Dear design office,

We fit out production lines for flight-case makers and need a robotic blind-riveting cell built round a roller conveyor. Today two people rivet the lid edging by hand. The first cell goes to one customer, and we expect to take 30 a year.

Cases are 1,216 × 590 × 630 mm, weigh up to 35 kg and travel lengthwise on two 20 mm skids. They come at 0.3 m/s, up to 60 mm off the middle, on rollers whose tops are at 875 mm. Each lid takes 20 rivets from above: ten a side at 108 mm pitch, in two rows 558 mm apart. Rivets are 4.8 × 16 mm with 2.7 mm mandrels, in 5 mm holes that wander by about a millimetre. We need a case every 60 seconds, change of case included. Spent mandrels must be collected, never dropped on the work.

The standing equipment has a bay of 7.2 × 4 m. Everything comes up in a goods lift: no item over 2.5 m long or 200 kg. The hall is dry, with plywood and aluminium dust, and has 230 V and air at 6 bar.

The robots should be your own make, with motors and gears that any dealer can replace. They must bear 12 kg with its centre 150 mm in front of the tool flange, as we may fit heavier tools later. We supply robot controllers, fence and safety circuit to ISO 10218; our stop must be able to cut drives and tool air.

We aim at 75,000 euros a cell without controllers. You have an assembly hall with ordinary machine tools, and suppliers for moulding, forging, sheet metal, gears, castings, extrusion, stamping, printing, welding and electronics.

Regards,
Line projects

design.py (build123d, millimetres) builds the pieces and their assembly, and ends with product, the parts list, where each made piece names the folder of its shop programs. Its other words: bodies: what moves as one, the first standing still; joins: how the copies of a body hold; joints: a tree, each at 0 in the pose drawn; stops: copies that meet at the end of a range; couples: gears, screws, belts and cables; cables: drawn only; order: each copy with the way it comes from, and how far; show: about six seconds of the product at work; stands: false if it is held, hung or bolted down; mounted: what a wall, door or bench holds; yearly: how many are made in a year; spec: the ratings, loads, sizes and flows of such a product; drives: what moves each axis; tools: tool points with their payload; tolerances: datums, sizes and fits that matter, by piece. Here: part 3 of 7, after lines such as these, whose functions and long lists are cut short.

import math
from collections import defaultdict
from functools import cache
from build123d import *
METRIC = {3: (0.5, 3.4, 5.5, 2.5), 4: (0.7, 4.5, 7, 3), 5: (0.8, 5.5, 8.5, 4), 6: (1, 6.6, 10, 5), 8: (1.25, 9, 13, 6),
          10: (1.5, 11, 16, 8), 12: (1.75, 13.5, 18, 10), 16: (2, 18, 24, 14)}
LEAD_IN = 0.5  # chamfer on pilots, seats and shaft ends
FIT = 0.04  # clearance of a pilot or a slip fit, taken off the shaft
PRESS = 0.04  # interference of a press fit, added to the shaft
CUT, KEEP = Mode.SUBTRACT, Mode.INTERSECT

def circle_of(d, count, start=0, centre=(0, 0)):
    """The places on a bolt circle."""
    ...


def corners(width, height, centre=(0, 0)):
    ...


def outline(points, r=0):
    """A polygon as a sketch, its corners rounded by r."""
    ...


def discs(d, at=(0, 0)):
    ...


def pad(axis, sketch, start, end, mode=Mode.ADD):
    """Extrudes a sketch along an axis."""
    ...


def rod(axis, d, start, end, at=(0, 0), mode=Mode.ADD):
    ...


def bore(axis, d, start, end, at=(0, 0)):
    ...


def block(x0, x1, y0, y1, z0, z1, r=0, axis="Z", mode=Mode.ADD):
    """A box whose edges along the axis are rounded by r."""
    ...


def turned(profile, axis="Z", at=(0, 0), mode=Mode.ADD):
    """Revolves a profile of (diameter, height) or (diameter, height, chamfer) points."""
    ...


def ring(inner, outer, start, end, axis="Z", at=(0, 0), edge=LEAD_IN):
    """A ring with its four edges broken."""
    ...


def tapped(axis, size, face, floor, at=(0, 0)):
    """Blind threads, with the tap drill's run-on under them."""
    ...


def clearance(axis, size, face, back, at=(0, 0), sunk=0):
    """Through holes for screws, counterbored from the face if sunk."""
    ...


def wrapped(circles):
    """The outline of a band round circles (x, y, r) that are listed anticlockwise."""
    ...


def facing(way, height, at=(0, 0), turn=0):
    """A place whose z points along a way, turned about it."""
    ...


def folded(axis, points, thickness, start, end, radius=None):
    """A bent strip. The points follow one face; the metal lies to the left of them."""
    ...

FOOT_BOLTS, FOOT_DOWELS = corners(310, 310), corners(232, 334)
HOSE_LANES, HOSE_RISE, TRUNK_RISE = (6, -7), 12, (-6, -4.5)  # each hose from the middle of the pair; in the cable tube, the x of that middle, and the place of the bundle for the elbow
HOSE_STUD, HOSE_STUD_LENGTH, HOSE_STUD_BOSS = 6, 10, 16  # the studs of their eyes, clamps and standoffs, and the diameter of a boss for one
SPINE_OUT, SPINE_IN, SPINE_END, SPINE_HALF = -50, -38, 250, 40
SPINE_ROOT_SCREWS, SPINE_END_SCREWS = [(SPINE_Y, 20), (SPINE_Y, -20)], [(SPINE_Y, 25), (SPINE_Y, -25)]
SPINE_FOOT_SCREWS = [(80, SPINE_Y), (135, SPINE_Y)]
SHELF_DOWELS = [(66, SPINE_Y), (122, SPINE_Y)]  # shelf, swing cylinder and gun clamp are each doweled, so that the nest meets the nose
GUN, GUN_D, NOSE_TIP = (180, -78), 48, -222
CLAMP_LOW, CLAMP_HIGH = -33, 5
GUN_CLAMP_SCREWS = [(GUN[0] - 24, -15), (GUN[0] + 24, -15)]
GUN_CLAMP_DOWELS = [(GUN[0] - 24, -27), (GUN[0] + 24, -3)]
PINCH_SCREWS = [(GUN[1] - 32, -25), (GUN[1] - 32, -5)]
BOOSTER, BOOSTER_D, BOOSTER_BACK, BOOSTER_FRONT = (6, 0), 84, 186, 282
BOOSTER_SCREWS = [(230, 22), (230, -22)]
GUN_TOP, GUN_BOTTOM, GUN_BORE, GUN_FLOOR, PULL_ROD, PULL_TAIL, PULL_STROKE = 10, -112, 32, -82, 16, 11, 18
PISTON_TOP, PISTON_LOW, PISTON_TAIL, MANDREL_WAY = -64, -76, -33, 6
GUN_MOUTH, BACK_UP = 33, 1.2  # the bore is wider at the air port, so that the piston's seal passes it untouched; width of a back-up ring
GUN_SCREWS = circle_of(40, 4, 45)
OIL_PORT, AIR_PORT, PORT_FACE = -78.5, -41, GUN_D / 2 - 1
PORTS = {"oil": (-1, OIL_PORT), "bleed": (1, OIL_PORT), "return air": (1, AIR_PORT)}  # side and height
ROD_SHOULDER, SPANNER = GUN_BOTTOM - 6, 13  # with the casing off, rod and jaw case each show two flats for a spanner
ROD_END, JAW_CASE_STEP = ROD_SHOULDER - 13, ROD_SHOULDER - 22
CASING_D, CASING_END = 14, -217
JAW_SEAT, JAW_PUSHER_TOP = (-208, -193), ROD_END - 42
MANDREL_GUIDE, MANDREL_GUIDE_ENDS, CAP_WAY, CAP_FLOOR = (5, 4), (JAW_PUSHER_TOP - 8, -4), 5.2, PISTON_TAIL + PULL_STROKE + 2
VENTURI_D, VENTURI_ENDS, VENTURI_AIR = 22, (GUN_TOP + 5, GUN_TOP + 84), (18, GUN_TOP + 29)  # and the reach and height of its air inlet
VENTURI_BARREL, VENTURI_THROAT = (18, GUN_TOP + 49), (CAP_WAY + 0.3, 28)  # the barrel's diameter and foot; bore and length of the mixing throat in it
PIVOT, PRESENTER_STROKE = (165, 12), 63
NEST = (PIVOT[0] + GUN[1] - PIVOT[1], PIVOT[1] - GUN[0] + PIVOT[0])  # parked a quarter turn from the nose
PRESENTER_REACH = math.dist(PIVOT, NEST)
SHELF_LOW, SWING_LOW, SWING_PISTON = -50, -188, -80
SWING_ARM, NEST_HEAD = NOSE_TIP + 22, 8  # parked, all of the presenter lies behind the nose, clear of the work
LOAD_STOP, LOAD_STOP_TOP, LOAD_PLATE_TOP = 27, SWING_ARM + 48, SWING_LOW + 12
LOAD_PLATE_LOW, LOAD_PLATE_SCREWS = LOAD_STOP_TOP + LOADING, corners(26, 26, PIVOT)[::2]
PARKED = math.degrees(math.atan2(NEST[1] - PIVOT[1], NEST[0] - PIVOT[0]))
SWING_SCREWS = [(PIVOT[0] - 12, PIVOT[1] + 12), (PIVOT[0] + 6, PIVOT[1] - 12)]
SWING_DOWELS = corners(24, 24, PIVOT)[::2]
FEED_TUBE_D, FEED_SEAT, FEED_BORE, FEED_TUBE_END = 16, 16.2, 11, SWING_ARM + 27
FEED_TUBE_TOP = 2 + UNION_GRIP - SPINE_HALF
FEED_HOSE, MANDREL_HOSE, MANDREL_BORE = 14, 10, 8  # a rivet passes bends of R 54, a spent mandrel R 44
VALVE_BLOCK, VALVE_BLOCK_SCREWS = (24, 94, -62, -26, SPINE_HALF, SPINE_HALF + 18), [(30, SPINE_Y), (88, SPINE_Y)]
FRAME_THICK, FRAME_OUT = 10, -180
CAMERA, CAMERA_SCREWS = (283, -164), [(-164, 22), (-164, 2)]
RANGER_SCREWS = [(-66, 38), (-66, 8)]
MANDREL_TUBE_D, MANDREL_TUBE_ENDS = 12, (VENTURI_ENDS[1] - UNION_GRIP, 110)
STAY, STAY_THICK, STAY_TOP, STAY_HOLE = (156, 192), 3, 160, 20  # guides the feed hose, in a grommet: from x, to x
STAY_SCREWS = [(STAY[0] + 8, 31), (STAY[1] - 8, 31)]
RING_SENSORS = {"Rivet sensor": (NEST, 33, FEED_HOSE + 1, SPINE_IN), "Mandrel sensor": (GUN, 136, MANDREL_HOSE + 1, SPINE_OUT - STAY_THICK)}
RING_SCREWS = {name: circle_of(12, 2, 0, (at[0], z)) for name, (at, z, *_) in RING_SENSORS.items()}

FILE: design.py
@cache
def make_hose_stay():
    outer, bend = SPINE_OUT - STAY_THICK, SPINE_OUT + 14
    with BuildPart() as stay:
        folded("X", [(bend, STAY_TOP), (outer, STAY_TOP), (outer, 23)], STAY_THICK, *STAY)
        pad("Z", wrapped([(STAY[0] + 8, bend + 4, 8), (STAY[1] - 8, bend + 4, 8), (STAY[1] - 8, bend + 16, 8), (*NEST, 17)]), STAY_TOP - STAY_THICK, STAY_TOP)
        bore("Z", STAY_HOLE, STAY_TOP - STAY_THICK, STAY_TOP, NEST)
        clearance("Y", 5, outer, SPINE_OUT, STAY_SCREWS)
        clearance("Y", 4, outer, SPINE_OUT, RING_SCREWS["Mandrel sensor"])
    return stay.part


@cache
def make_gun_clamp():
    x, y = GUN
    half = [(31, SPINE_OUT), (31, y - 14), (14, y - 30), (14, y - 39)]
    with BuildSketch() as plan:
        add(outline([(x + side * u, v) for side in (1, -1) for u, v in half[::side]]))
        fillet(plan.vertices().filter_by_position(Axis.Y, y - 31, y - 29), 7)
    with BuildPart() as clamp:
        pad("Z", plan.sketch, CLAMP_LOW, CLAMP_HIGH)
        bore("Z", GUN_D, CLAMP_LOW, CLAMP_HIGH, GUN)
        block(x - 1, x + 1, y - 40, y, CLAMP_LOW, CLAMP_HIGH, mode=CUT)
        tapped("Y", 6, SPINE_OUT, SPINE_OUT - 12, GUN_CLAMP_SCREWS)
        bore("Y", 4, SPINE_OUT, SPINE_OUT - 9, GUN_CLAMP_DOWELS)
        bore("X", METRIC[5][1], x, x + 30, PINCH_SCREWS)
        bore("X", METRIC[5][2] + 1, x + 12, x + 30, PINCH_SCREWS)
        bore("X", 5, x - 30, x, PINCH_SCREWS)
    return clamp.part


@cache
def make_gun_body():
    """Its collar stops under the clamp, and both oil seals enter their bores over tapers."""
    with BuildPart() as body:
        turned([(GUN_MOUTH, GUN_TOP, 1), (GUN_D - FIT, GUN_TOP, LEAD_IN), (GUN_D - FIT, CLAMP_LOW), (GUN_D + 3, CLAMP_LOW), (GUN_D + 3, CLAMP_LOW - 2), (GUN_D - FIT, CLAMP_LOW - 2),
                (GUN_D - FIT, GUN_BOTTOM, LEAD_IN), (PULL_ROD, GUN_BOTTOM, LEAD_IN), (PULL_ROD, GUN_FLOOR - 1.2), (PULL_ROD + 1.4, GUN_FLOOR), (GUN_BORE, GUN_FLOOR),
                (GUN_BORE, AIR_PORT - 5), (GUN_MOUTH, AIR_PORT - 3.5)])
        tapped("Z", 4, GUN_TOP, GUN_TOP - 10, GUN_SCREWS)
        tapped("Z", 4, GUN_BOTTOM, GUN_BOTTOM + 12, GUN_SCREWS)
        for side, z in PORTS.values():
            bore("X", 5, 0, side * GUN_D / 2, (0, z))
            bore("X", 11, side * PORT_FACE, side * GUN_D, (0, z))  # flat for the sealing ring
    return body.part


def o_ring_groove(d, name):
    """For a 2 mm cord, on a shaft of diameter d; as points of a profile that runs downward."""
    middle, half = GUN_SEALS[name][1], O_RING_GROOVE / 2 + BACK_UP * (name in OIL_SEALS)
    return [(d, middle + half), (round(d) - O_RING_SINK, middle + half), (round(d) - O_RING_SINK, middle - half), (d, middle - half)]


GUN_SEALS = {"tail": (PULL_TAIL, PISTON_TAIL - 5), "piston": (GUN_BORE, (PISTON_TOP + PISTON_LOW) / 2), "rod": (PULL_ROD, -106), "cap": (GUN_MOUTH, 0)}
OIL_SEALS, O_RING_GROOVE, O_RING_SINK = ("piston", "rod"), 2.7, 3.3  # these two have a back-up ring on each side


@cache
def make_gun_cap():
    plug, stop, taper = GUN_MOUTH - FIT, PISTON_TOP + PULL_STROKE, (PULL_TAIL - 1 - CAP_WAY) / 2 / math.tan(math.radians(30))
    with BuildPart() as cap:
        turned([(MANDREL_TUBE_D + 0.1, GUN_TOP + 20, LEAD_IN), (20, GUN_TOP + 20, LEAD_IN), (20, GUN_TOP + 8), (GUN_D, GUN_TOP + 8, LEAD_IN), (GUN_D, GUN_TOP), (plug, GUN_TOP), *o_ring_groove(plug, "cap"),
                (plug, -36, LEAD_IN), (24, -36), (24, stop), (PULL_TAIL, stop, LEAD_IN), (PULL_TAIL, CAP_FLOOR), (PULL_TAIL - 1, CAP_FLOOR), (CAP_WAY, CAP_FLOOR + taper),
                (CAP_WAY, VENTURI_ENDS[0]), (MANDREL_TUBE_D + 0.1, VENTURI_ENDS[0])])
        clearance("Z", 4, GUN_TOP + 8, GUN_TOP, GUN_SCREWS)
    return cap.part


def spanner_flats(low, high):
    for side in (1, -1):
        block(side * SPANNER / 2, side * PULL_ROD, -PULL_ROD, PULL_ROD, low, high, mode=CUT)


@cache
def make_pull_piston():
    tail, head, shaft = (d - 0.06 for d in (PULL_TAIL, GUN_BORE, PULL_ROD))
    with BuildPart() as piston:
        turned([(MANDREL_WAY, PISTON_TAIL), (tail, PISTON_TAIL, LEAD_IN), *o_ring_groove(tail, "tail"), (tail, PISTON_TOP), (head, PISTON_TOP, LEAD_IN), *o_ring_groove(head, "piston"),
                (head, PISTON_LOW, LEAD_IN), (20, PISTON_LOW), (20, GUN_FLOOR), (shaft, GUN_FLOOR), *o_ring_groove(shaft, "rod"), (shaft, ROD_SHOULDER, LEAD_IN),
                (9.4, ROD_SHOULDER), (9.4, ROD_SHOULDER - 3), (12, ROD_SHOULDER - 3), (12, ROD_END, 1), (MANDREL_WAY, ROD_END)])
        spanner_flats(ROD_SHOULDER, GUN_BOTTOM)
    return piston.part


@cache
def make_nose_casing():
    with BuildPart() as casing:
        turned([(PULL_ROD, GUN_BOTTOM), (GUN_D, GUN_BOTTOM), (GUN_D, GUN_BOTTOM - 8, 1), (26, GUN_BOTTOM - 8), (26, JAW_CASE_STEP - 7), (CASING_D, JAW_CASE_STEP - 17), (CASING_D, CASING_END, LEAD_IN), (8, CASING_END),
                (8, JAW_SEAT[0] - 1), (11, JAW_SEAT[0] - 1), (11, JAW_CASE_STEP - 3), (PULL_ROD, JAW_CASE_STEP - 3)])
        clearance("Z", 4, GUN_BOTTOM - 8, GUN_BOTTOM, GUN_SCREWS)
    return casing.part


@cache
def make_jaw_case():
    low, high = JAW_SEAT
    with BuildPart() as case:
        turned([(12, ROD_SHOULDER), (15.6, ROD_SHOULDER), (15.6, JAW_CASE_STEP), (10.6, JAW_CASE_STEP), (10.6, low), (4.6, low), (8, high), (8, ROD_END - 1), (12, ROD_END - 1)])
        spanner_flats(JAW_CASE_STEP, JAW_CASE_STEP + 6)
    return case.part


@cache
def make_jaw():
    """Half of a toothed cone; the nosepiece holds the pair open, and it bites in the first 2.6 of the pull."""
    low, high = JAW_SEAT
    teeth = [(d, low + 1.5 + k + z) for k in range(12) for d, z in ((3.3, 0), (3, 0.9))]
    with BuildPart() as jaw:
        turned([(3.3, low), (4.6, low), (8, high), (3.3, high), *teeth[::-1]])
        block(-5, 0.3, -5, 5, low - 1, high + 1, mode=CUT)
    return jaw.part


@cache
def make_jaw_pusher():
    """Keeps the jaws forward in their cone, and carries the mandrel guide."""
    with BuildPart() as pusher:
        ring(3.3, 7.8, JAW_SEAT[1], JAW_PUSHER_TOP, edge=0.2)
        bore("Z", MANDREL_GUIDE[0] + 0.1, MANDREL_GUIDE_ENDS[0], JAW_PUSHER_TOP)
    return pusher.part


@cache
def make_jaw_spring():
    """Seated on the pusher and on the piston's end; 58 long when free."""
    with BuildPart() as spring:
        ring(5.8, 7.6, JAW_PUSHER_TOP, ROD_END, edge=0.1)
    return spring.part


@cache
def make_nosepiece():
    with BuildPart() as tip:
        turned([(2.9, JAW_SEAT[0]), (4.2, JAW_SEAT[0]), (4.2, JAW_SEAT[0] - 1), (8, JAW_SEAT[0] - 1), (8, CASING_END), (11, CASING_END), (11, NOSE_TIP + 3), (8, NOSE_TIP), (2.9, NOSE_TIP, 0.8)])
    return tip.part


@cache
def make_mandrel_guide():
    with BuildPart() as guide:
        rod("Z", MANDREL_GUIDE[0], *MANDREL_GUIDE_ENDS)
        bore("Z", MANDREL_GUIDE[1], *MANDREL_GUIDE_ENDS)
    return guide.part


@cache
def make_venturi():
    """Ring jet with a straight bore: it sucks at its spigot, and blows through a mixing throat and a diffuser into the tube in its collet."""
    (low, top), (reach, inlet), shoulder = VENTURI_ENDS, VENTURI_AIR, GUN_TOP + 20.5
    (barrel, foot), (way, throat) = VENTURI_BARREL, VENTURI_THROAT
    with BuildPart() as venturi:
        turned([(way, low, LEAD_IN), (MANDREL_TUBE_D, low, LEAD_IN), (MANDREL_TUBE_D, shoulder), (VENTURI_D, shoulder, 1), (VENTURI_D, foot, 1), (barrel, foot), (barrel, top - 3, LEAD_IN),
                (MANDREL_TUBE_D + 4, top - 3), (MANDREL_TUBE_D + 4, top), (MANDREL_TUBE_D, top, LEAD_IN), (MANDREL_TUBE_D, MANDREL_TUBE_ENDS[0]), (MANDREL_BORE - 0.5, MANDREL_TUBE_ENDS[0]),
                (way, inlet + throat)])
        rod("X", 10, -reach, 2 - VENTURI_D / 2, (0, inlet))
    return venturi.part


@cache
def make_ring_sensor(name):
    (x, y), z, way, face = RING_SENSORS[name]
    half, out = way / 2 + 7, math.copysign(1, y - face)
    with BuildPart() as sensor:
        block(x - half, x + half, face, y + out * half, z - 6, z + 6, 3)
        bore("Z", way, z - 6, z + 6, (x, y))
        bore("Y", 4, face, face + out * 10, RING_SCREWS[name])
    return sensor.part


@cache
def make_mandrel_tube():
    low, high = MANDREL_TUBE_ENDS
    with BuildPart() as tube:
        rod("Z", MANDREL_TUBE_D, 0, high - low)
        bore("Z", MANDREL_BORE, 0, high - low)
    return tube.part


@cache
def make_booster():
    with BuildPart() as drum:
        turned([(0, BOOSTER_BACK), (BOOSTER_D, BOOSTER_BACK, 2), (BOOSTER_D, BOOSTER_BACK + 12), (BOOSTER_D - 2, BOOSTER_BACK + 12), (BOOSTER_D - 2, BOOSTER_FRONT - 12), (BOOSTER_D, BOOSTER_FRONT - 12),
                (BOOSTER_D, BOOSTER_FRONT, 2), (0, BOOSTER_FRONT)], "X", BOOSTER)
        rod("X", 30, 120, BOOSTER_BACK, BOOSTER)  # oil chamber
        block(218, 242, SPINE_IN, BOOSTER[0], -30, 30)
        bore("Y", 6, SPINE_IN, SPINE_IN + 11, BOOSTER_SCREWS)
    return drum.part


@cache
def make_valve_block():
    """Four valves: booster, venturi, and stroke and swing of the presenter."""
    x0, x1, y0, y1, _, top = VALVE_BLOCK
    with BuildPart() as valves:
        block(*VALVE_BLOCK, 2)
        for k in (-1.5, -0.5, 0.5, 1.5):
            block((x0 + x1) / 2 + 11 * k - 5, (x0 + x1) / 2 + 11 * k + 5, y0, y1 + 14, top, top + 24, 2)
        clearance("Z", 4, top, SPINE_HALF, VALVE_BLOCK_SCREWS)
    return valves.part


@cache
def make_bleed_screw():
    """With its sealing ring; the head bears on z = 0."""
    with BuildPart() as plug:
        turned([(0, -5), (5, -5, 0.4), (5, 0), (9, 0), (9, 4, 0.5), (0, 4)])
        pad("Z", outline(circle_of(3.5, 6)), 1, 4, CUT)
    return plug.part


@cache
def make_presenter_shelf():
    with BuildPart() as shelf:
        pad("Z", outline([(58, SPINE_OUT), (146, SPINE_OUT), (182, -14), (182, 32), (140, 32), (58, 12)], 4), SHELF_LOW, -SPINE_HALF)
        clearance("Z", 5, SHELF_LOW, -SPINE_HALF, SPINE_FOOT_SCREWS + SWING_SCREWS)
        bore("Z", 4, SHELF_LOW, -SPINE_HALF, SHELF_DOWELS + SWING_DOWELS)
        bore("Z", FEED_SEAT, SHELF_LOW, -SPINE_HALF, NEST)
    return shelf.part


@cache
def make_swing_cylinder():
    with BuildPart() as barrel:
        pad("Z", outline(corners(36, 36, PIVOT), 5), LOAD_PLATE_TOP, SHELF_LOW)
        rod("Z", 24, SWING_LOW, LOAD_PLATE_TOP, PIVOT)
        bore("Z", 4, LOAD_PLATE_TOP, LOAD_PLATE_TOP + 10, LOAD_PLATE_SCREWS)
        bore("Z", 12.1, SWING_LOW, SWING_PISTON + 18, PIVOT)
        bore("Z", 25.1, SWING_PISTON - 5 - PRESENTER_STROKE, SWING_PISTON + 5, PIVOT)
        bore("Z", 5, SHELF_LOW - 13, SHELF_LOW, SWING_SCREWS)
        bore("Z", 4, SHELF_LOW - 8, SHELF_LOW, SWING_DOWELS)
    return barrel.part


@cache
def make_swing_switch():
    """Lies on the barrel's face, which is z = 0."""
    with BuildPart() as switch:
        block(-2.5, 2.5, -10, 10, 0, 4, 1)
    return switch.part


@cache
def make_load_plate():
    """Its two ears stand over the stop screws only when the arm is swung in."""
    ears, square = circle_of(2 * LOAD_STOP, 2, PARKED - 90, PIVOT), corners(26, 26, PIVOT)
    with BuildPart() as plate:
        pad("Z", wrapped([(*square[0], 6), (*ears[0], 8), (*square[1], 6), (*square[2], 6), (*ears[1], 8), (*square[3], 6)]), LOAD_PLATE_LOW, LOAD_PLATE_TOP)
        bore("Z", 24.5, LOAD_PLATE_LOW, LOAD_PLATE_TOP, PIVOT)
        clearance("Z", 4, LOAD_PLATE_LOW, LOAD_PLATE_TOP, LOAD_PLATE_SCREWS)
    return plate.part


@cache
def make_swing_piston():
    with BuildPart() as piston:
        ring(12.1, 25, SWING_PISTON - 3, SWING_PISTON + 3, at=PIVOT)
    return piston.part


@cache
def make_swing_rod():
    with BuildPart() as shaft:
        rod("Z", 12, SWING_ARM, SWING_PISTON + 15)
        for z in (SWING_PISTON - 5, SWING_PISTON + 3.1):
            rod("Z", 16, z, z + 1.9)
        block(-4, 4, -4, 4, SWING_ARM - 5, SWING_ARM, 2)
        bore("Z", 5, SWING_ARM - 5, SWING_ARM + 10)
    return shaft.part


@cache
def make_presenter_arm():
    with BuildPart() as arm:
        pad("Z", wrapped([(-LOAD_STOP, 0, 12), (PRESENTER_REACH, 0, 11)]), SWING_ARM - 12, SWING_ARM)
        bore("Z", 6, SWING_ARM - 12, SWING_ARM, circle_of(2 * LOAD_STOP, 2))
        block(-4.01, 4.01, -4.01, 4.01, SWING_ARM - 5.5, SWING_ARM, 1.8, mode=CUT)
        clearance("Z", 5, SWING_ARM, SWING_ARM - 12)
        bore("Z", 12, SWING_ARM - 12, SWING_ARM, (PRESENTER_REACH, 0))
    return arm.part


@cache
def make_nest():
    """Takes a 4.8 rivet body first, with its mandrel up."""
    with BuildPart() as nest:
        turned([(5.1, SWING_ARM + NEST_HEAD, 2), (22, SWING_ARM + NEST_HEAD, 1), (22, SWING_ARM), (12 + PRESS, SWING_ARM), (12 + PRESS, SWING_ARM - 14, LEAD_IN), (5.1, SWING_ARM - 14)])
    return nest.part


@cache
def make_feed_tube():
    with BuildPart() as tube:
        rod("Z", FEED_TUBE_D, FEED_TUBE_END, FEED_TUBE_TOP)
        bore("Z", FEED_BORE, FEED_TUBE_END, FEED_TUBE_TOP)
    return tube.part


@cache
def make_feed_mouth():
    with BuildPart() as mouth:
        turned([(FEED_SEAT, FEED_TUBE_END + 26), (24, FEED_TUBE_END + 26, 1), (24, FEED_TUBE_END + 8), (34, FEED_TUBE_END + 8, 1), (34, FEED_TUBE_END - 6), (18, FEED_TUBE_END - 17), (FEED_BORE, FEED_TUBE_END - 17),
                (FEED_BORE, FEED_TUBE_END), (FEED_SEAT, FEED_TUBE_END)])
    return mouth.part


@cache
def make_camera_frame():
    front = SPINE_END + FRAME_THICK
    with BuildPart() as frame:
        block(SPINE_END, front, FRAME_OUT, SPINE_IN, -46, 48, 4, "X")
        block(SPINE_END, front, -140, -92, -32, 34, 6, "X", CUT)
        clearance("X", 5, SPINE_END, front, SPINE_END_SCREWS)
        clearance("X", 4, SPINE_END, front, CAMERA_SCREWS + RANGER_SCREWS)
    return frame.part


@cache
def make_camera():
    x, y = CAMERA
    with BuildPart() as camera:
        block(x - 15, x + 15, y - 15, y + 15, -12, 34, 2)
        block(SPINE_END + FRAME_THICK, x, y - 10, y + 10, -6, 30)
        bore("Z", 25.4, -12, -7, CAMERA)  # C-mount
        bore("X", 4, SPINE_END + FRAME_THICK, SPINE_END + FRAME_THICK + 8, CAMERA_SCREWS)
    return camera.part


@cache
def make_lens():
    with BuildPart() as lens:
        turned([(0, -8), (25.4, -8), (25.4, -12), (30, -12), (30, -34), (38, -34), (38, -78), (44, -80), (44, -88), (41, -88), (41, -92), (44, -92), (44, -102), (36, -102), (36, -98), (0, -98)], at=CAMERA)
    return lens.part


@cache
def make_ranger():
    face = SPINE_END + FRAME_THICK
    with BuildPart() as sensor:
        block(face, face + 24, -84, -56, 0, 74, 4, "X")
        bore("X", 4, face, face + 8, RANGER_SCREWS)
        bore("Z", 10, 0, 1, (face + 12, -70))
    return sensor.part


# ================================================================ pedestal, built about its axis on the floor

PEDESTAL_HEIGHT, PEDESTAL_TOP, TOP_THICK = 1110, 540, 25
POST, POST_WALL, TIE, TIE_WALL, LOW_TIE = 80, 4, 60, 3, 212
POST_AT = (PEDESTAL_TOP - POST) / 2 - 4
SOLE, SOLE_THICK, SOLE_OUT = 235, 20, 420
GUSSET_HEIGHT, GUSSET_WIDTH, GUSSET_THICK = 283, 110, 20
SOLE_HOLES = [(92, 92), (-92, 92), (92, -92), (30, 30)]  # M16 anchors
PEDESTAL_GUIDE = (HOSE_RISE, 160)  # an eye under the top leads the rivet and mandrel hoses to axis 1
# The dump valve stands on the top, beside the base's connector box: place, size, thickness of its foot, and pitch of its screws
DUMP_AT, DUMP_VALVE, DUMP_FOOT, DUMP_PITCH = (-222, -208), (60, 70, 110), 6, 84
DUMP_SCREWS = circle_of(DUMP_PITCH, 2, 90, DUMP_AT)


@cache
def make_box_tube(size, wall, length):
    with BuildPart() as tube:
        block(-size / 2, size / 2, -size / 2, size / 2, 0, length, 1.5 * wall)
        block(wall - size / 2, size / 2 - wall, wall - size / 2, size / 2 - wall, 0, length, 0.5 * wall, mode=CUT)
    return tube.part


@cache
def make_pedestal_top():
    with BuildPart() as top:
        block(-PEDESTAL_TOP / 2, PEDESTAL_TOP / 2, -PEDESTAL_TOP / 2, PEDESTAL_TOP / 2, 0, TOP_THICK)
        chamfer(top.edges().filter_by(Axis.Z), 12)
        bore("Z", 24, 0, TOP_THICK, circle_of(PEDESTAL_TOP + 12, 4))  # marks of the centre lines
        bore("Z", 260, 0, TOP_THICK)
        bore("Z", 16, 0, TOP_THICK, FOOT_BOLTS)
        bore("Z", 8, 0, TOP_THICK, FOOT_DOWELS[::2])
        bore("Z", 12, 0, TOP_THICK, corners(440, 200))  # for lifting eyes
        tapped("Z", HOSE_STUD, 0, HOSE_STUD_LENGTH + 2, PEDESTAL_GUIDE)
        tapped("Z", 6, TOP_THICK, TOP_THICK - 12, DUMP_SCREWS)
    return top.part


@cache
def make_dump_valve():
    """Stands on z = 0; its outlet for the base looks toward -x."""
    width, depth, height = DUMP_VALVE
    with BuildPart() as valve:
        block(-width / 2, width / 2, -depth / 2, depth / 2, 0, height, 4)
        block(-15, 15, -DUMP_PITCH / 2 - 8, DUMP_PITCH / 2 + 8, 0, DUMP_FOOT, 4)
        clearance("Z", 6, 0, DUMP_FOOT, circle_of(DUMP_PITCH, 2, 90))
    return valve.part


@cache
def make_sole_plate():
    with BuildPart() as sole:
        block(-SOLE / 2, SOLE / 2, -SOLE / 2, SOLE / 2, 0, SOLE_THICK)
        chamfer(sole.edges().filter_by(Axis.Z), 12)
        clearance("Z", 16, 0, SOLE_THICK, SOLE_HOLES)
        bore("Z", 18, 0, SOLE_THICK, (POST_AT - SOLE_OUT + SOLE / 2,) * 2)  # vents the post
    return sole.part


@cache
def make_gusset():
    with BuildPart() as gusset:
        pad("Z", outline([(0, 0), (GUSSET_WIDTH, 0), (GUSSET_WIDTH, 50), (28, GUSSET_HEIGHT), (0, GUSSET_HEIGHT)]), 0, GUSSET_THICK)
    return gusset.part


# ================================================================ conveyor: X along the line, about its middle on the floor

LINE_HALF, RAIL_JOINT, RAIL_IN, RAIL_LOW, RAIL_HIGH = 3255, 1096, 475, 800, 900
ROLLER_D, ROLLER_WALL, ROLLER_PITCH, ROLLER_Z, AXLE_D = 50, 1.5, 274, 850, 12
ROLLERS = [(k - 11.75) * ROLLER_PITCH for k in (*range(24), 23.5)]
ZONES = {4: range(0, 8), 12: range(8, 16), 20: range(16, 25)}  # the motor roller, and the rollers that it drives
TUBE_NEAR, TUBE_FAR, GROOVES, BELT_CORD, GROOVE_FLOOR = -466, 428, (441, 456), 5, 38
LEGS, LEG_LOW, LEG_Y = (-3125, -1875, -785, 785, 1875, 3125), 80, RAIL_IN + 20
CROSS_HEIGHTS, TIE_Z, TIE_HALF = (340, 660), 115, 830
SLOT_LIP, SLOT_DEPTH, CORE_D = 4, 12.2, 6.8  # series 40, slot 8
RAIL_SLOTS, RAIL_CHANNEL = 30, 10
BRACKET, BRACKET_HOLE, STRAP = 60, 40, 5
LEG_PLATE_HOLES = [(-22, RAIL_LOW + 20), (22, RAIL_LOW + 20), (0, RAIL_LOW - 18), (0, RAIL_LOW - 52)]
GUARD_FACE, GUARD_LOW, GUARD_THICK = 408, 858, 1.5
RAILS = {"left": (-LINE_HALF, -RAIL_JOINT), "middle": (-RAIL_JOINT, RAIL_JOINT), "right": (RAIL_JOINT, LINE_HALF)}
GUARDS = {"left": (-LINE_HALF, -RAIL_JOINT - 0.5), "middle": (-RAIL_JOINT + 0.5, RAIL_JOINT - 0.5), "right": (RAIL_JOINT + 0.5, LINE_HALF)}
CORES = {(40, 40): [(0, 0)], (60, 40): [(0, 0)], (40, 80): [(0, 20), (0, -20)], (80, 80): corners(40, 40), (40, 100): []}


def rail_holes(start, end):
    """The rails are drilled at half the rollers' pitch."""
    return [x for k in range(-24, 24) if start < (x := (k + 0.5) * ROLLER_PITCH / 2) < end]


def guard_screws(which):
    start, end = GUARDS[which]
    return [start + 150, (start + end) / 2, end - 150]


@cache
def profile_section(width, height):
    """Slotted aluminium profile."""
    slot = [(-4.1, -1), (4.1, -1), (4.1, SLOT_LIP), (9, SLOT_LIP), (9, 7), (4.6, SLOT_DEPTH), (-4.6, SLOT_DEPTH), (-9, 7), (-9, SLOT_LIP), (-4.1, SLOT_LIP)]
    along = lambda size: {80: (-20, 20), 100: (-RAIL_SLOTS, RAIL_SLOTS)}.get(size, (0,))
    with BuildSketch() as section:
        RectangleRounded(width, height, 3)
        for angle, across, size in ((0, height, width), (90, width, height), (180, height, width), (270, width, height)):
            for place in along(size):
                add(Rot(0, 0, angle) * Pos(place, -across / 2) * outline(slot), mode=Mode.SUBTRACT)
        if CORES[width, height]:
            add(discs(CORE_D, CORES[width, height]), mode=Mode.SUBTRACT)
        voids = {(40, 40): [(6, 6, at) for at in corners(29, 29)], (60, 40): [(15, 6, at) for at in corners(39, 29)],
                 (40, 80): [(34, 16, (0, 0))] + [(6, 6, at) for at in corners(29, 69)],
                 (80, 80): [(24, 24, (0, 0))] + [(6, 6, at) for at in corners(69, 69)] + [(16, 22, (0, v)) for v in (26, -26)] + [(22, 16, (u, 0)) for u in (26, -26)],
                 (40, 100): [(34, 9, (0, 14)), (34, 9, (0, -14))]}[width, height]
        for u, v, at in voids:
            add(outline(corners(u, v, at), 1), mode=Mode.SUBTRACT)
        if height == 100:  # a channel for the heads of the axle screws
            add(outline(corners(2 * RAIL_CHANNEL, 15, (width / 2, 0))), mode=Mode.SUBTRACT)
    return section.sketch


@cache
def make_profile(width, height, length, threads=(), across=()):
    """A length along z. threads: (end, core, size) are tapped; across: (axis, at) are drilled through for M8."""
    with BuildPart() as bar:
        pad("Z", profile_section(width, height), 0, length)
        for end, at, size in threads:
            bore("Z", size, end * length, end * length + (1 - 2 * end) * 3.5 * size, at)
        for axis, at in across:
            clearance(axis, 8, -60, 60, at)
    return bar.part


def rail_sizes(which):
    start, end = RAILS[which]
    return 40, 100, end - start, (), tuple(("X", (0, x - start)) for x in rail_holes(start, end))


# Profiles: width, height, length, tapped cores, cross holes
LEG = (60, 40, RAIL_LOW - LEG_LOW, ((0, (0, 0), 10),))
CROSS_MEMBER = (40, 40, 2 * RAIL_IN)
LONG_TIE = (40, 80, 2 * TIE_HALF, (), tuple(("X", (v, TIE_HALF + x)) for x in LEGS[2:4] for v in (20, -20)))


@cache
def make_slot_nut():
    """The lips bear on z = 0, and the slot runs along x."""
    with BuildPart() as nut:
        pad("X", outline([(-6.75, 0), (-6.75, -4), (-4.35, -6.4), (4.35, -6.4), (6.75, -4), (6.75, 0), (3.9, 0), (3.9, 1.2), (-3.9, 1.2), (-3.9, 0)]), -9, 9)
        bore("Z", 8, -7, 2)
    return nut.part


@cache
def make_corner_bracket():
    """Its legs lie on z = 0 and x = 0."""
    with BuildPart() as bracket:
        pad("Y", outline([(0, 0), (BRACKET, 0), (BRACKET, 7), (7, BRACKET), (0, BRACKET)]), -19, 19)
        block(STRAP, BRACKET, -15, 15, STRAP, BRACKET, mode=CUT)
        clearance("Z", 8, 0, STRAP, (BRACKET_HOLE, 0))
        clearance("X", 8, 0, STRAP, (0, BRACKET_HOLE))
    return bracket.part


@cache
def make_leg_plate():
    with BuildPart() as plate:
        pad("Z", outline([(-38, RAIL_LOW + 32), (38, RAIL_LOW + 32), (38, RAIL_LOW - 30), (28, RAIL_LOW - 68), (-28, RAIL_LOW - 68), (-38, RAIL_LOW - 30)], 5), 0, STRAP)
        clearance("Z", 8, 0, STRAP, LEG_PLATE_HOLES)
    return plate.part


STRAP_PITCH = 80


@cache
def make_strap():
    with BuildPart() as strap:
        block(-STRAP_PITCH / 2 - 16, STRAP_PITCH / 2 + 16, -16, 16, 0, STRAP, 8)
        clearance("Z", 8, 0, STRAP, circle_of(STRAP_PITCH, 2))
    return strap.part


@cache
def make_rail_cap():
    with BuildPart() as cap:
        block(-20, 20, -50, 50, 0, 4, 3)
        for v in (14, -14):
            block(-17.01, 17.01, v - 4.51, v + 4.51, -10, 0, 1)
    return cap.part


@cache
def make_levelling_foot():
    with BuildPart() as foot:
        turned([(0, 0), (60, 0), (60, 12, 2), (22, 20), (22, 24), (0, 24)])
        pad("Z", outline(circle_of(20.8, 6)), 24, 34)
        rod("Z", 10, 34, LEG_LOW + 30)
    return foot.part


@cache
def make_roller_tube():
    with BuildPart() as tube:
        rod("Y", ROLLER_D, TUBE_NEAR, TUBE_FAR)
        bore("Y", ROLLER_D - 2 * ROLLER_WALL, TUBE_NEAR, TUBE_FAR)
    return tube.part


@cache
def make_axle():
    with BuildPart() as axle:
        rod("Y", AXLE_D, -RAIL_IN, RAIL_IN)
        for side in (1, -1):
            tapped("Y", 8, side * RAIL_IN, side * (RAIL_IN - 18))
    return axle.part


def belt_grooves():
    for y in GROOVES:
        with Locations(facing("Y", y)):
            Torus((GROOVE_FLOOR + BELT_CORD + 0.6) / 2, BELT_CORD / 2 + 0.3, mode=CUT)


HEAD_END, CARTRIDGE_RING = 468, 18

@cache
def make_roller_end(grooved):
    """The housing of a bearing cartridge; at the far end it is the belt head."""
    # Its crush ribs stand 0.5 over the tube's bore, and are drawn as pressed in
    side, face = (1, TUBE_FAR) if grooved else (-1, TUBE_NEAR)
    end, seat_d = HEAD_END if grooved else TUBE_NEAR - 3, ROLLER_D - 2 * ROLLER_WALL + PRESS
    with BuildPart() as housing:
        turned([(CARTRIDGE_RING + 0.1, face - side * 18), (seat_d, face - side * 18, 1), (seat_d, face), (ROLLER_D - 4 * grooved, face), (ROLLER_D - 4 * grooved, end), (CARTRIDGE_RING + 0.1, end)], "Y")
        if grooved:
            belt_grooves()
    return housing.part


@cache
def make_cartridge_ring(grooved):
    """The inner ring with its distance sleeve, which reaches the rail."""
    with BuildPart() as inner:
        rod("Y", CARTRIDGE_RING, *((TUBE_FAR - 18, RAIL_IN) if grooved else (-RAIL_IN, TUBE_NEAR + 18)))
        rod("Y", CARTRIDGE_RING + 6, *((HEAD_END + 0.3, RAIL_IN) if grooved else (-RAIL_IN, TUBE_NEAR - 3.3)))
        bore("Y", AXLE_D + 0.2, -RAIL_IN, RAIL_IN)
    return inner.part


@cache
def make_motor_roller_shell():
    with BuildPart() as shell:
        turned([(CARTRIDGE_RING + 0.1, TUBE_NEAR - 3), (ROLLER_D, TUBE_NEAR - 3), (ROLLER_D, TUBE_FAR), (ROLLER_D - 4, TUBE_FAR), (ROLLER_D - 4, HEAD_END), (CARTRIDGE_RING + 0.1, HEAD_END),
                (CARTRIDGE_RING + 0.1, TUBE_FAR - 18), (47, TUBE_FAR - 18), (47, TUBE_NEAR + 18), (CARTRIDGE_RING + 0.1, TUBE_NEAR + 18)], "Y")
        belt_grooves()
    return shell.part


@cache
def make_motor_roller_core():
    with BuildPart() as core:
        rod("Y", CARTRIDGE_RING, -RAIL_IN, RAIL_IN)
        rod("Y", 44, 120, TUBE_FAR - 18.3)  # motor and gearbox
        rod("Y", CARTRIDGE_RING + 6, HEAD_END + 0.3, RAIL_IN)
        for side in (1, -1):
            bore("Y", 8, side * RAIL_IN, side * (RAIL_IN - 18))
    return core.part


@cache
def make_roller_belt(span):
    with BuildPart() as belt:
        r = (GROOVE_FLOOR + BELT_CORD + 0.02) / 2
        with BuildLine(Plane.XZ) as loop:
            Line((0, r), (span, r))
            ThreePointArc((span, r), (span + r, 0), (span, -r))
            Line((span, -r), (0, -r))
            ThreePointArc((0, -r), (-r, 0), (0, r))
        with BuildSketch(Plane.YZ):
            with Locations((0, r)):
                Circle(BELT_CORD / 2)
        sweep(path=loop.wire())
    return belt.part


@cache
def make_belt_guard(which):
    start, end = GUARDS[which]
    with BuildPart() as guard:
        folded("X", [(GUARD_FACE + GUARD_THICK, GUARD_LOW), (GUARD_FACE + GUARD_THICK, RAIL_HIGH), (RAIL_IN + 32, RAIL_HIGH)], GUARD_THICK, start, end)
        bore("Y", ROLLER_D + 8, GUARD_FACE - 1, GUARD_FACE + 3, [(x, ROLLER_Z) for x in rail_holes(start, end)])
        clearance("Z", 8, RAIL_HIGH - 1, RAIL_HIGH + 3, [(x, LEG_Y) for x in guard_screws(which)])
    return guard.part


# ================================================================ lift, drawn raised

CASE, CASE_X, SKID, SKID_Y = (1216, 590, 630), -80, 20, 150  # the case rides on two skids, which keep its ball corners off the rollers
LIFT, LIFT_STROKE, SET_DOWN = (-70, 50), 240, 40  # in the last 40 the case stands on the rollers, and the tabs sink under them
SILLS, SILL_LOW = (-470, 345), TIE_Z + 40
COLUMNS = (SILLS[0] + 60, SILLS[1] - 60)
COLUMN_LOW, DECK_LOW, LIFT_PLATE = SILL_LOW + 40, 545, 15
BRACE_FOOT, BRACE_HEAD, FRONT_BEAM = (-285, SILL_LOW + 80), (-52, 580), (-690, 570)
BRACE_ANGLE, BRACE_LENGTH = math.degrees(math.atan2(BRACE_HEAD[1] - BRACE_FOOT[1], BRACE_HEAD[0] - BRACE_FOOT[0])), math.dist(BRACE_FOOT, BRACE_HEAD)
FRONT_BEAM_Y = round(BRACE_HEAD[0] - BRACKET_HOLE / math.tan(math.radians(BRACE_ANGLE)), 1)
COLUMN_CORES = [(x + side * 20, LIFT[1] + v) for x, side in zip(COLUMNS, (1, -1)) for v in (20, -20)]
GUIDES = corners(520, 70, (LIFT[0] + 8, 185))
GUIDE_D, GUIDE_LENGTH, BUSH_D, BUSH_LENGTH, BUSH_BOLTS = 20, 325, 32, 80, 43
RAM, RAM_AT, RAM_LENGTH = 98, (LIFT[0], 100), LIFT_STROKE + 52
RAM_BOLTS, HANGERS, HANGER, RAM_FOOT = corners(77, 77, RAM_AT), corners(70, 132, RAM_AT), 28, 10
RAM_LOW, KEY_PIN = DECK_LOW - HANGER, 16  # a pin in a support's slot keeps it and its saddle from turning
RAM_SWITCH = RAM_LOW + 30  # the lower of the cylinder's two position switches
YOKE_LOW, YOKE_THICK, PLATEN_LOW, CASE_LOW = 802, 20, 1052, 1095
LIFT_RAM_TOP = PLATEN_LOW - RAM_LOW
SUPPORTS = [(CASE_X - 500, LIFT[1]), (CASE_X + 500, LIFT[1]), (LIFT[0] - 80, LIFT[1] - 80), (LIFT[0] + 80, LIFT[1] + 80)]
# The lift rises with its tabs open, and takes the case on slippery pads wherever it stands, up to 70 off the middle of the line. Then guided cylinders draw it against the near tab, whose
TAB_TOP, TAB_BEVEL, TAB_SPACER = CASE_LOW + 18, (8, 12), 8
FAR_TABS = 524  # from the case's middle: between its last rivet and its ball corner, 8 clear of the nose
PUSHER, PUSHER_NOSE, PUSHER_SPARE = (93, 42), 16, 5  # width and height; tab to barrel when run home; stroke that is left for a small case
PUSHER_STROKES, PUSHER_AXIS = {"Side pusher": 75, "End pusher": 20}, -(LIFT_PLATE + PUSHER[1]) / 2
PUSHER_PLATE_SCREWS = circle_of(22, 2, 90, (0, PUSHER_AXIS))
PLATEN_FRONT, SADDLE_BACK = PUSHER_NOSE - CASE[1] / 2, CASE[1] / 2 - PUSHER_NOSE - PUSHER_SPARE - LIFT[1]
SADDLE_END, PLATEN_MIDDLE = CASE_X + CASE[0] / 2 - TAB_SPACER - SUPPORTS[1][0], PLATEN_LOW + LIFT_PLATE / 2
SADDLE_PUSHER = CASE_X + FAR_TABS - SUPPORTS[1][0]
TAB_THICK, TAB_HOLES, PAD = 10, [(12, 0), (-12, 0)], (40, 150, CASE_LOW - SKID - PLATEN_LOW - LIFT_PLATE)
LIFT_EYE, EYE_PLATE_SCREWS = (CASE_X + CASE[0] / 2 - 8, FRONT_BEAM_Y + 50), [(-20, -50), (20, -50)]  # sees the case's front end, and stops the rollers 8 short of the fixed tab
SILL = (40, 80, 2 * RAIL_IN, (), (*(("Y", (0, z)) for z in (20, 2 * RAIL_IN - 20)), *(("X", (-20, RAIL_IN + LIFT[1] + v)) for v in (20, -20))))
CENTRE_BEAM = (40, 80, SILLS[1] - SILLS[0] - 40, tuple((end, at, 8) for end in (0, 1) for at in CORES[40, 80]), tuple(("X", (y - LIFT[1], x - SILLS[0] - 20)) for x, y in COLUMN_CORES))
COLUMN = (80, 80, DECK_LOW - COLUMN_LOW, tuple((end, (20, v), 8) for end in (0, 1) for v in (20, -20)))
SUPPORT = (40, 40, PLATEN_LOW - YOKE_LOW - YOKE_THICK, ((0, (0, 0), 8), (1, (0, 0), 8)))
BEAM = (40, 40, FRONT_BEAM[1] - FRONT_BEAM[0])


@cache
def make_brace():
    """Along z, with both ends cut level."""
    rise = 30 / math.tan(math.radians(BRACE_ANGLE))
    with BuildPart() as brace:
        pad("Z", profile_section(40, 40), -30, BRACE_LENGTH + 30)
        pad("Y", outline([(-30, -rise), (30, rise), (30, BRACE_LENGTH + rise), (-30, BRACE_LENGTH - rise)]), -30, 30, KEEP)
    return brace.part


@cache
def make_lift_deck():
    left, right, front = COLUMNS[0] - 34, COLUMNS[1] + 34, FRONT_BEAM_Y + 20
    with BuildPart() as deck:
        pad("Z", outline([(left, front), (left + 60, front), (left + 74, 10), (right - 74, 10), (right - 60, front), (right, front), (right, 100), (right - 80, 252), (left + 80, 252), (left, 100)], 4), DECK_LOW, DECK_LOW + LIFT_PLATE)
        clearance("Z", 8, DECK_LOW + LIFT_PLATE, DECK_LOW, COLUMN_CORES, 9)
        pad("Z", outline(corners(RAM + 2, RAM + 2, RAM_AT), 8), DECK_LOW, DECK_LOW + LIFT_PLATE, CUT)
        bore("Z", 8, DECK_LOW, DECK_LOW + LIFT_PLATE, HANGERS)
        bore("Z", 20, DECK_LOW, DECK_LOW + LIFT_PLATE, SUPPORTS[3])  # room for a screw of the yoke
        bore("Z", BUSH_D + 0.5, DECK_LOW, DECK_LOW + LIFT_PLATE, GUIDES)
        bore("Z", 5, DECK_LOW, DECK_LOW + LIFT_PLATE, [p for at in GUIDES for p in circle_of(BUSH_BOLTS, 2, 0, at)])
        bore("Z", 8, DECK_LOW, DECK_LOW + LIFT_PLATE, [(x, front + BRACKET_HOLE) for x in COLUMNS])
    return deck.part


@cache
def make_ram_foot():
    with BuildPart() as foot:
        pad("Z", outline(corners(RAM + 4, 156, RAM_AT), 8), RAM_LOW - RAM_FOOT, RAM_LOW)
        clearance("Z", 10, RAM_LOW - RAM_FOOT, RAM_LOW, RAM_BOLTS)
        clearance("Z", 8, RAM_LOW - RAM_FOOT, RAM_LOW, HANGERS)
    return foot.part


@cache
def make_yoke():
    x, y = LIFT
    half = lambda end: [(104, -104), (140, -42), (end, -42), (end, 42), (310, 42), (290, 194), (232, 194), (214, 60), (130, 60), (104, 130)]
    with BuildPart() as yoke:
        pad("Z", outline([(x + side * u, y + v) for side, at in ((1, SUPPORTS[1]), (-1, SUPPORTS[0])) for u, v in half(abs(at[0] - x) + 22)[::side]], 6), YOKE_LOW, YOKE_LOW + YOKE_THICK)
        pad("Z", outline(corners(RAM + 8, RAM + 8, RAM_AT), 8), YOKE_LOW, YOKE_LOW + YOKE_THICK, CUT)
        bore("Z", 8, YOKE_LOW, YOKE_LOW + YOKE_THICK, [(u, v + KEY_PIN) for u, v in SUPPORTS[:2]])
        clearance("Z", 8, YOKE_LOW, YOKE_LOW + YOKE_THICK, SUPPORTS + GUIDES)
    return yoke.part


def pusher_screws(name):
    """Across the barrel, and back from its front face."""
    return [(u, back) for u in (17, -17) for back in (18, PUSHER_STROKES[name] + 22)]


@cache
def make_platen():
    x, y = LIFT
    with BuildPart() as platen:
        pad("Z", outline([(x - 40, PLATEN_FRONT), (x + 40, PLATEN_FRONT), (x + 102, -60), (x + 102, 160), (x + 40, 250), (x - 40, 250), (x - 102, 160), (x - 102, -60)], 6), PLATEN_LOW, PLATEN_LOW + LIFT_PLATE)
        clearance("Z", 8, PLATEN_LOW + LIFT_PLATE, PLATEN_LOW, SUPPORTS[2:], 3)
        clearance("Z", 12, PLATEN_LOW + LIFT_PLATE, PLATEN_LOW, RAM_AT, 7)
        bore("Z", 5, PLATEN_LOW, PLATEN_LOW + LIFT_PLATE, [(x + u, PLATEN_FRONT + back) for u, back in pusher_screws("Side pusher")])
    return platen.part


@cache
def make_saddle():
    """Turned over, it serves the other end, where it carries a pusher in place of the fixed tab."""
    top, limb, barrel = PLATEN_LOW + LIFT_PLATE, SADDLE_PUSHER + 30, SADDLE_END + TAB_SPACER - PUSHER_NOSE - PUSHER_SPARE
    with BuildPart() as saddle:
        pad("Z", outline([(-30, -280), (30, -280), (30, -50), (SADDLE_END, -26), (SADDLE_END, 26), (limb, 50), (limb, SADDLE_BACK), (-30, SADDLE_BACK)], 4), PLATEN_LOW, top)
        for face, back in ((top, PLATEN_LOW), (PLATEN_LOW, top)):
            clearance("Z", 8, face, back, sunk=3)
        bore("Z", 8, PLATEN_LOW, top, (0, KEY_PIN))
        tapped("X", 6, SADDLE_END, SADDLE_END - 14, [(u, PLATEN_MIDDLE) for u, _ in TAB_HOLES])
        bore("Z", 5, PLATEN_LOW, top, [(SADDLE_PUSHER + u, SADDLE_BACK - back) for u, back in pusher_screws("Side pusher")])
        bore("Z", 5, PLATEN_LOW, top, [(barrel - back, u) for u, back in pusher_screws("End pusher")])
    return saddle.part


@cache
def make_tab():
    """Its face z = 0 lies on the case's edging."""
    top, (deep, high) = TAB_TOP - PLATEN_MIDDLE, TAB_BEVEL
    with BuildPart() as tab:
        pad("X", outline([(-62, 0), (top - high, 0), (top, deep), (top, TAB_THICK), (-62, TAB_THICK)]), -23, 23)
        clearance("Z", 6, 0, TAB_THICK, TAB_HOLES + PUSHER_PLATE_SCREWS)
    return tab.part


@cache
def make_pusher_barrel(name):
    """Bore 25, between two guide rods of 16 in plain bushes; its front face is z = 0, and y is up."""
    (width, height), stroke, axis = PUSHER, PUSHER_STROKES[name], (0, PUSHER_AXIS)
    with BuildPart() as barrel:
        pad("Z", outline(corners(width, height, axis), 3), -stroke - 40, 0)
        bore("Z", 25.1, -stroke - 28, -16, axis)
        bore("Z", 12.1, -20, 0, axis)
        bore("Z", 16.1, -stroke - 40, 0, circle_of(64, 2, 0, axis))
        clearance("Y", 5, PUSHER_AXIS - height / 2, PUSHER_AXIS + height / 2, [(u, -back) for u, back in pusher_screws(name)], 5)
    return barrel.part


@cache
def make_pusher_slide(name):
    """Piston, rods and end plate, on whose face z = 0 the tab is screwed."""
    (width, height), home, axis = PUSHER, -PUSHER_NOSE - PUSHER_STROKES[name], (0, PUSHER_AXIS)
    with BuildPart() as slide:
        pad("Z", outline(corners(width - 2, height - 4, axis), 3), -10, 0)
        rod("Z", 12, home - 20, -9, axis)
        rod("Z", 25, home - 28, home - 16, axis)
        rod("Z", 16, home - 55, -9, circle_of(64, 2, 0, axis))
        bore("Z", 6, -10, 0, PUSHER_PLATE_SCREWS)
    return slide.part


@cache
def make_eye_plate():
    with BuildPart() as plate:
        pad("Z", outline([(-34, -66), (34, -66), (34, -34), (13, -20), (13, 24), (-13, 24), (-13, -20), (-34, -34)], 4), 0, STRAP)
        clearance("Z", 8, 0, STRAP, EYE_PLATE_SCREWS)
        clearance("Z", 4, 0, STRAP, EYE_SCREWS)
    return plate.part


@cache
def make_pad():
    """The case's skids slide on it."""
    with BuildPart() as strip:
        pad("Z", outline(corners(*PAD[:2])), 0, PAD[2])
    return strip.part


@cache
def make_cylinder(size, length, piston, shaft, stroke, bolts, screw):
    """A compact air cylinder that stands on z = 0."""
    with BuildPart() as barrel:
        pad("Z", outline(corners(size, size), size / 9), 0, length)
        for at in circle_of(size, 4):  # sensor slots
            pad("Z", outline(corners(8, 8, at)), 0, length, CUT)
        bore("Z", piston + 0.1, 16, 16 + 14 + stroke)
        bore("Z", shaft + 0.1, 20, length)
        bore("Z", screw, 0, 2 * screw, corners(bolts, bolts))
    return barrel.part


@cache
def make_piston_rod(piston, shaft, stroke, top, screw):
    """Run out by so much of its stroke."""
    with BuildPart() as ram:
        rod("Z", piston, 16 + stroke, 30 + stroke)
        rod("Z", shaft, 20 + stroke, top)
        bore("Z", screw, top - 2.5 * screw, top)
    return ram.part


@cache
def make_guide_rod():
    with BuildPart() as guide:
        turned([(0, -GUIDE_LENGTH), (GUIDE_D - FIT, -GUIDE_LENGTH, 1), (GUIDE_D - FIT, 0, LEAD_IN), (0, 0)])
        bore("Z", 8, -22, 0)
    return guide.part


@cache
def make_ball_bush():
    """LMF20L; the flange's face is z = 0."""
    with BuildPart() as bush:
        ring(GUIDE_D, BUSH_D, 12 - BUSH_LENGTH, 12)
        ring(GUIDE_D + 4, 54, -8, 0)
        clearance("Z", 5, -8, 0, circle_of(BUSH_BOLTS, 4))
    return bush.part


# ================================================================ stop, drawn raised

STOP_X, STOP_FLOOR, STOP_STROKE = -1439, 715, 125
STOP_BAR, STOP_BAR_LOW, STOP_BAR_THICK, STOP_TOP = (100, 360), 926, 12, 995
STOP_FACE, STOP_RIBS, STOP_PAD = -STOP_BAR[0] / 2, (-110, 0, 110), 8
STOP_COLUMNS, STOP_COLUMN = circle_of(260, 2, 90), (40, 400, 10)  # diameter, length, thread
STOP_BUSH = (60, 154, 96, 13, 78)  # LMF40L: outside, length, flange, its width, bolt circle
STOP_BUSH_SCREWS = [p for at in STOP_COLUMNS for p in circle_of(STOP_BUSH[4], 4, 45, at)]
STOP_RAM, STOP_RAM_SCREWS = (46, STOP_STROKE + 52, 32, 16, STOP_STROKE, 32, 5), corners(32, 32)  # hangs under the bridge, and draws up a yoke on the columns' ends
STOP_YOKE_TOP = STOP_BAR_LOW - STOP_COLUMN[1]
STOP_SHEET, STOP_WIDTH, STOP_SLOPE, STOP_SCREWS = 5, 250, (420, 460), corners(200, 2 * LEG_Y)
STOP_RAM_REACH = STOP_FLOOR - STOP_SHEET - STOP_YOKE_TOP
EYE_SCREWS, STOP_EYE = [(0, -12), (0, 12)], (-80, 0)  # ahead of the pad, between the skids of the case that waits
EYE_LEAD, EYE_LANE = (16, 16), 250  # x and z of the cable's outlet, and the y at which the cable rises through the bridge


@cache
def make_stop_bridge():
    under, low, (foot, head) = RAIL_LOW - STOP_SHEET, STOP_FLOOR - STOP_SHEET, STOP_SLOPE
    slope = math.degrees(math.atan2(under - low, head - foot))
    with BuildPart() as bridge:
        folded("X", [(-RAIL_IN - 38, under), (-head, under), (-foot, low), (foot, low), (head, under), (RAIL_IN + 38, under)], STOP_SHEET, -STOP_WIDTH / 2, STOP_WIDTH / 2)
        with Locations(*[Pos(0, side * (foot + head) / 2, (under + low) / 2) * Rot(side * slope, 0, 0) for side in (1, -1)]):
            Box(STOP_WIDTH - 70, 50, 4 * STOP_SHEET, mode=CUT)  # a window in each slope
        clearance("Z", 8, under, RAIL_LOW, STOP_SCREWS)
        bore("Z", STOP_BUSH[0] + 1, low, STOP_FLOOR, STOP_COLUMNS)
        clearance("Z", 8, low, STOP_FLOOR, STOP_BUSH_SCREWS)
        clearance("Z", 5, low, STOP_FLOOR, STOP_RAM_SCREWS)
        clearance("Z", 4, low, STOP_FLOOR, circle_of(2 * EYE_SCREWS[1][1], 2, 90, STOP_EYE))
        block(-4, 56, 190, 300, low, STOP_FLOOR, 8, mode=CUT)  # for the eye's lead
    return bridge.part


@cache
def make_stop_bar():
    with BuildPart() as bar:
        pad("Z", outline(corners(*STOP_BAR), 2), STOP_BAR_LOW, STOP_BAR_LOW + STOP_BAR_THICK)
        clearance("Z", STOP_COLUMN[2], STOP_BAR_LOW + STOP_BAR_THICK, STOP_BAR_LOW, STOP_COLUMNS)
    return bar.part


@cache
def make_stop_plate():
    half = STOP_BAR[1] / 2 - 2
    with BuildPart() as plate:
        block(STOP_FACE, STOP_FACE + STOP_BAR_THICK, -half, half, STOP_BAR_LOW + STOP_BAR_THICK, STOP_TOP, 2, "X")
    return plate.part


@cache
def make_stop_rib():
    back, foot = STOP_FACE + STOP_BAR_THICK, STOP_BAR_LOW + STOP_BAR_THICK
    with BuildPart() as rib:
        pad("Y", outline([(back, foot), (-back, foot), (-back, foot + 4), (back + 8, STOP_TOP - 4), (back, STOP_TOP - 4)]), -STOP_BAR_THICK / 2, STOP_BAR_THICK / 2)
    return rib.part


@cache
def make_stop_pad():
    """Cushions the case."""
    half = STOP_BAR[1] / 2 - 8
    with BuildPart() as cushion:
        block(STOP_FACE - STOP_PAD, STOP_FACE, -half, half, STOP_BAR_LOW + STOP_BAR_THICK + 2, STOP_TOP - 2, 5, "X")
    return cushion.part


@cache
def make_stop_yoke():
    low = STOP_YOKE_TOP - STOP_BAR_THICK
    with BuildPart() as yoke:
        pad("Z", wrapped([(*at, STOP_COLUMN[0] / 2) for at in STOP_COLUMNS]), low, STOP_YOKE_TOP)
        clearance("Z", STOP_COLUMN[2], low, STOP_YOKE_TOP, STOP_COLUMNS)
        clearance("Z", 8, low, STOP_YOKE_TOP)
    return yoke.part


@cache
def make_stop_column():
    d, length, thread = STOP_COLUMN
    with BuildPart() as column:
        turned([(0, 0), (d - FIT, 0, 1), (d - FIT, length, 1), (0, length)])
        bore("Z", thread, 0, 25)
        bore("Z", thread, length - 25, length)
    return column.part


@cache
def make_stop_bush():
    """Its flange stands on z = 0."""
    outside, length, flange, width, bolts = STOP_BUSH
    with BuildPart() as bush:
        ring(STOP_COLUMN[0], outside, width - length, width)
        ring(outside - 4, flange, 0, width)
        clearance("Z", 8, 0, width, circle_of(bolts, 4, 45))
    return bush.part


@cache
def make_photo_eye():
    """Looks up along z."""
    with BuildPart() as eye:
        block(-10, 10, -20, 20, 0, 32, 3)
        rod("X", 8, 10, EYE_LEAD[0], (0, EYE_LEAD[1]))
        bore("Z", 4, 0, 9, EYE_SCREWS)
        bore("Z", 12, 31, 32)
    return eye.part


TERMINALS, TERMINAL_SCREWS = (-200, LEG_Y + 20, RAIL_LOW - 10), [(-95, 30), (95, 30)]  # on the far rail


@cache
def make_terminal_box():
    with BuildPart() as box:
        block(-80, 80, 0, 60, -50, 50, 6, "Y")
        block(-110, 110, 0, STRAP, 15, 45, 6, "Y")
        clearance("Y", 8, 0, STRAP, TERMINAL_SCREWS)
    return box.part


# ================================================================ the flight case, the workpiece, built about its middle

CASE_SEAM, CASE_PANEL, EDGING = 214, 9, 32
LATCHES, HANDLES, DISHES = (-460, 460), (-172, 172), corners(920, 420)
RIVET_ROW = range(-486, 487, 108)
LID_HOLES = [(x, side * (CASE[1] / 2 - 16)) for x in RIVET_ROW for side in (1, -1)]


@cache
def make_case_panels():
    with BuildPart() as panels:
        Box(*(size - 4 for size in CASE))
        pad("Z", outline(corners(CASE[0] - 2 * EDGING, CASE[1] - 2 * EDGING)), -CASE[2] / 2, 3 - CASE[2] / 2)
        Box(*(size - 4 - 2 * CASE_PANEL for size in CASE), mode=CUT)
        bore("Z", 5, CASE[2] / 2 - 16, CASE[2] / 2, LID_HOLES)
        for x, y in DISHES:
            block(x - 76, x + 76, y - 36, y + 36, CASE[2] / 2 - 8, CASE[2], 12, mode=CUT)
    return panels.part


@cache
def make_case_edging():
    length, width, height = CASE
    bands = ((EDGING - height / 2, CASE_SEAM - 28), (CASE_SEAM + 28, height / 2 - EDGING))
    rows = (height / 2 - 16, 16 - height / 2)
    with BuildPart() as edging:
        Box(*CASE)
        Box(*(size - 4 for size in CASE), mode=CUT)
        Box(length - 2 * EDGING, width - 2 * EDGING, height, mode=CUT)
        for low, high in bands:
            block(EDGING - length / 2, length / 2 - EDGING, -width, width, low, high, mode=CUT)
            block(-length, length, EDGING - width / 2, width / 2 - EDGING, low, high, mode=CUT)
        pad("Z", outline(corners(length + 2, width + 2)) - outline(corners(length - 2, width - 2)), CASE_SEAM - 1, CASE_SEAM + 1, CUT)
        bore("Y", 5, -width, width, [(x, z) for x in RIVET_ROW for z in rows] + [(side * (length / 2 - 16), z) for side in (1, -1) for z in range(-210, 121, 108)])
        bore("X", 5, -length, length, [(y, z) for y in range(-200, 201, 100) for z in rows])
        bore("Z", 5, height / 2 - 3, height / 2, LID_HOLES)
    return edging.part


@cache
def make_case_skid():
    half, low = CASE[0] / 2 - EDGING - 8, -CASE[2] / 2
    with BuildPart() as skid:
        pad("Y", outline([(-half, low), (half, low), (half - 40, low - SKID), (40 - half, low - SKID)]), -25, 25)
    return skid.part


@cache
def make_case_corner():
    with BuildPart() as corner:
        with Locations((-4, -4, -4)):
            Sphere(22)
        block(-52, 1.5, -52, 1.5, -52, 1.5)
        with Locations((-60, -60, -60)):
            Sphere(74, mode=CUT)
        block(-60, 0, -60, 0, -60, 0, mode=CUT)
    return corner.part


@cache
def make_case_brace():
    """Wraps an upright edge at the lid's seam, which is z = 0."""
    with BuildPart() as brace:
        block(-52, 1.5, -52, 1.5, -28, 28, 1.5)
        block(-EDGING, 1.5, -EDGING, 1.5, -56, -27, 1.5)
        for axis in "XY":
            rod(axis, 8, 1, 2.5, corners(22, 28, (-30, 0)))  # rivets
        block(-60, 0, -60, 0, -60, 60, mode=CUT)
    return brace.part


@cache
def make_case_dish(width, height, kind):
    """A butterfly latch, a sprung handle or a castor dish; it lies on z = 0."""
    with BuildPart() as dish:
        pad("Z", outline(corners(width, height), 16), 0, 4)
        pad("Z", outline(corners(width - 26, height - 26), 9), 1, 4, CUT)
        rod("Z", 7, 3, 5, [(u * (width / 2 - 18), v * (height / 2 - 6.5)) for u in (-1, 0, 1) for v in (1, -1)])  # rivets
        if kind == "latch":
            block(-22, 22, -6, 44, 1, 5, 4)
            rod("Z", 26, 1, 8, (0, -12))
            pad("Z", wrapped([(-22, -26, 11), (22, -26, 11), (0, -12, 9)]), 1, 4)
        elif kind == "handle":
            pad("Z", outline(corners(width - 34, height - 36), 10) - outline(corners(width - 52, height - 54), 4), 1, 4)
        else:
            pad("Z", outline(corners(150, 70), 12), -5.5, 0)
            pad("Z", outline(corners(146, 66), 10), -4, 4, CUT)
    return dish.part


# ================================================================ rivet feeder on its cart, built about the cabinet's middle on the floor, its front toward -Y

CART_WIDTH, CART_DEPTH, CART_Y, CART_TUBE, CART_WALL, CART_LOW, CART_TOP = 420, 480, -20, 30, 2, 130, 395
CORNER_PLATE, CORNER_THICK = 84, 10
CART_CORNERS = corners(CART_WIDTH - CORNER_PLATE, CART_DEPTH - CORNER_PLATE, (0, CART_Y))
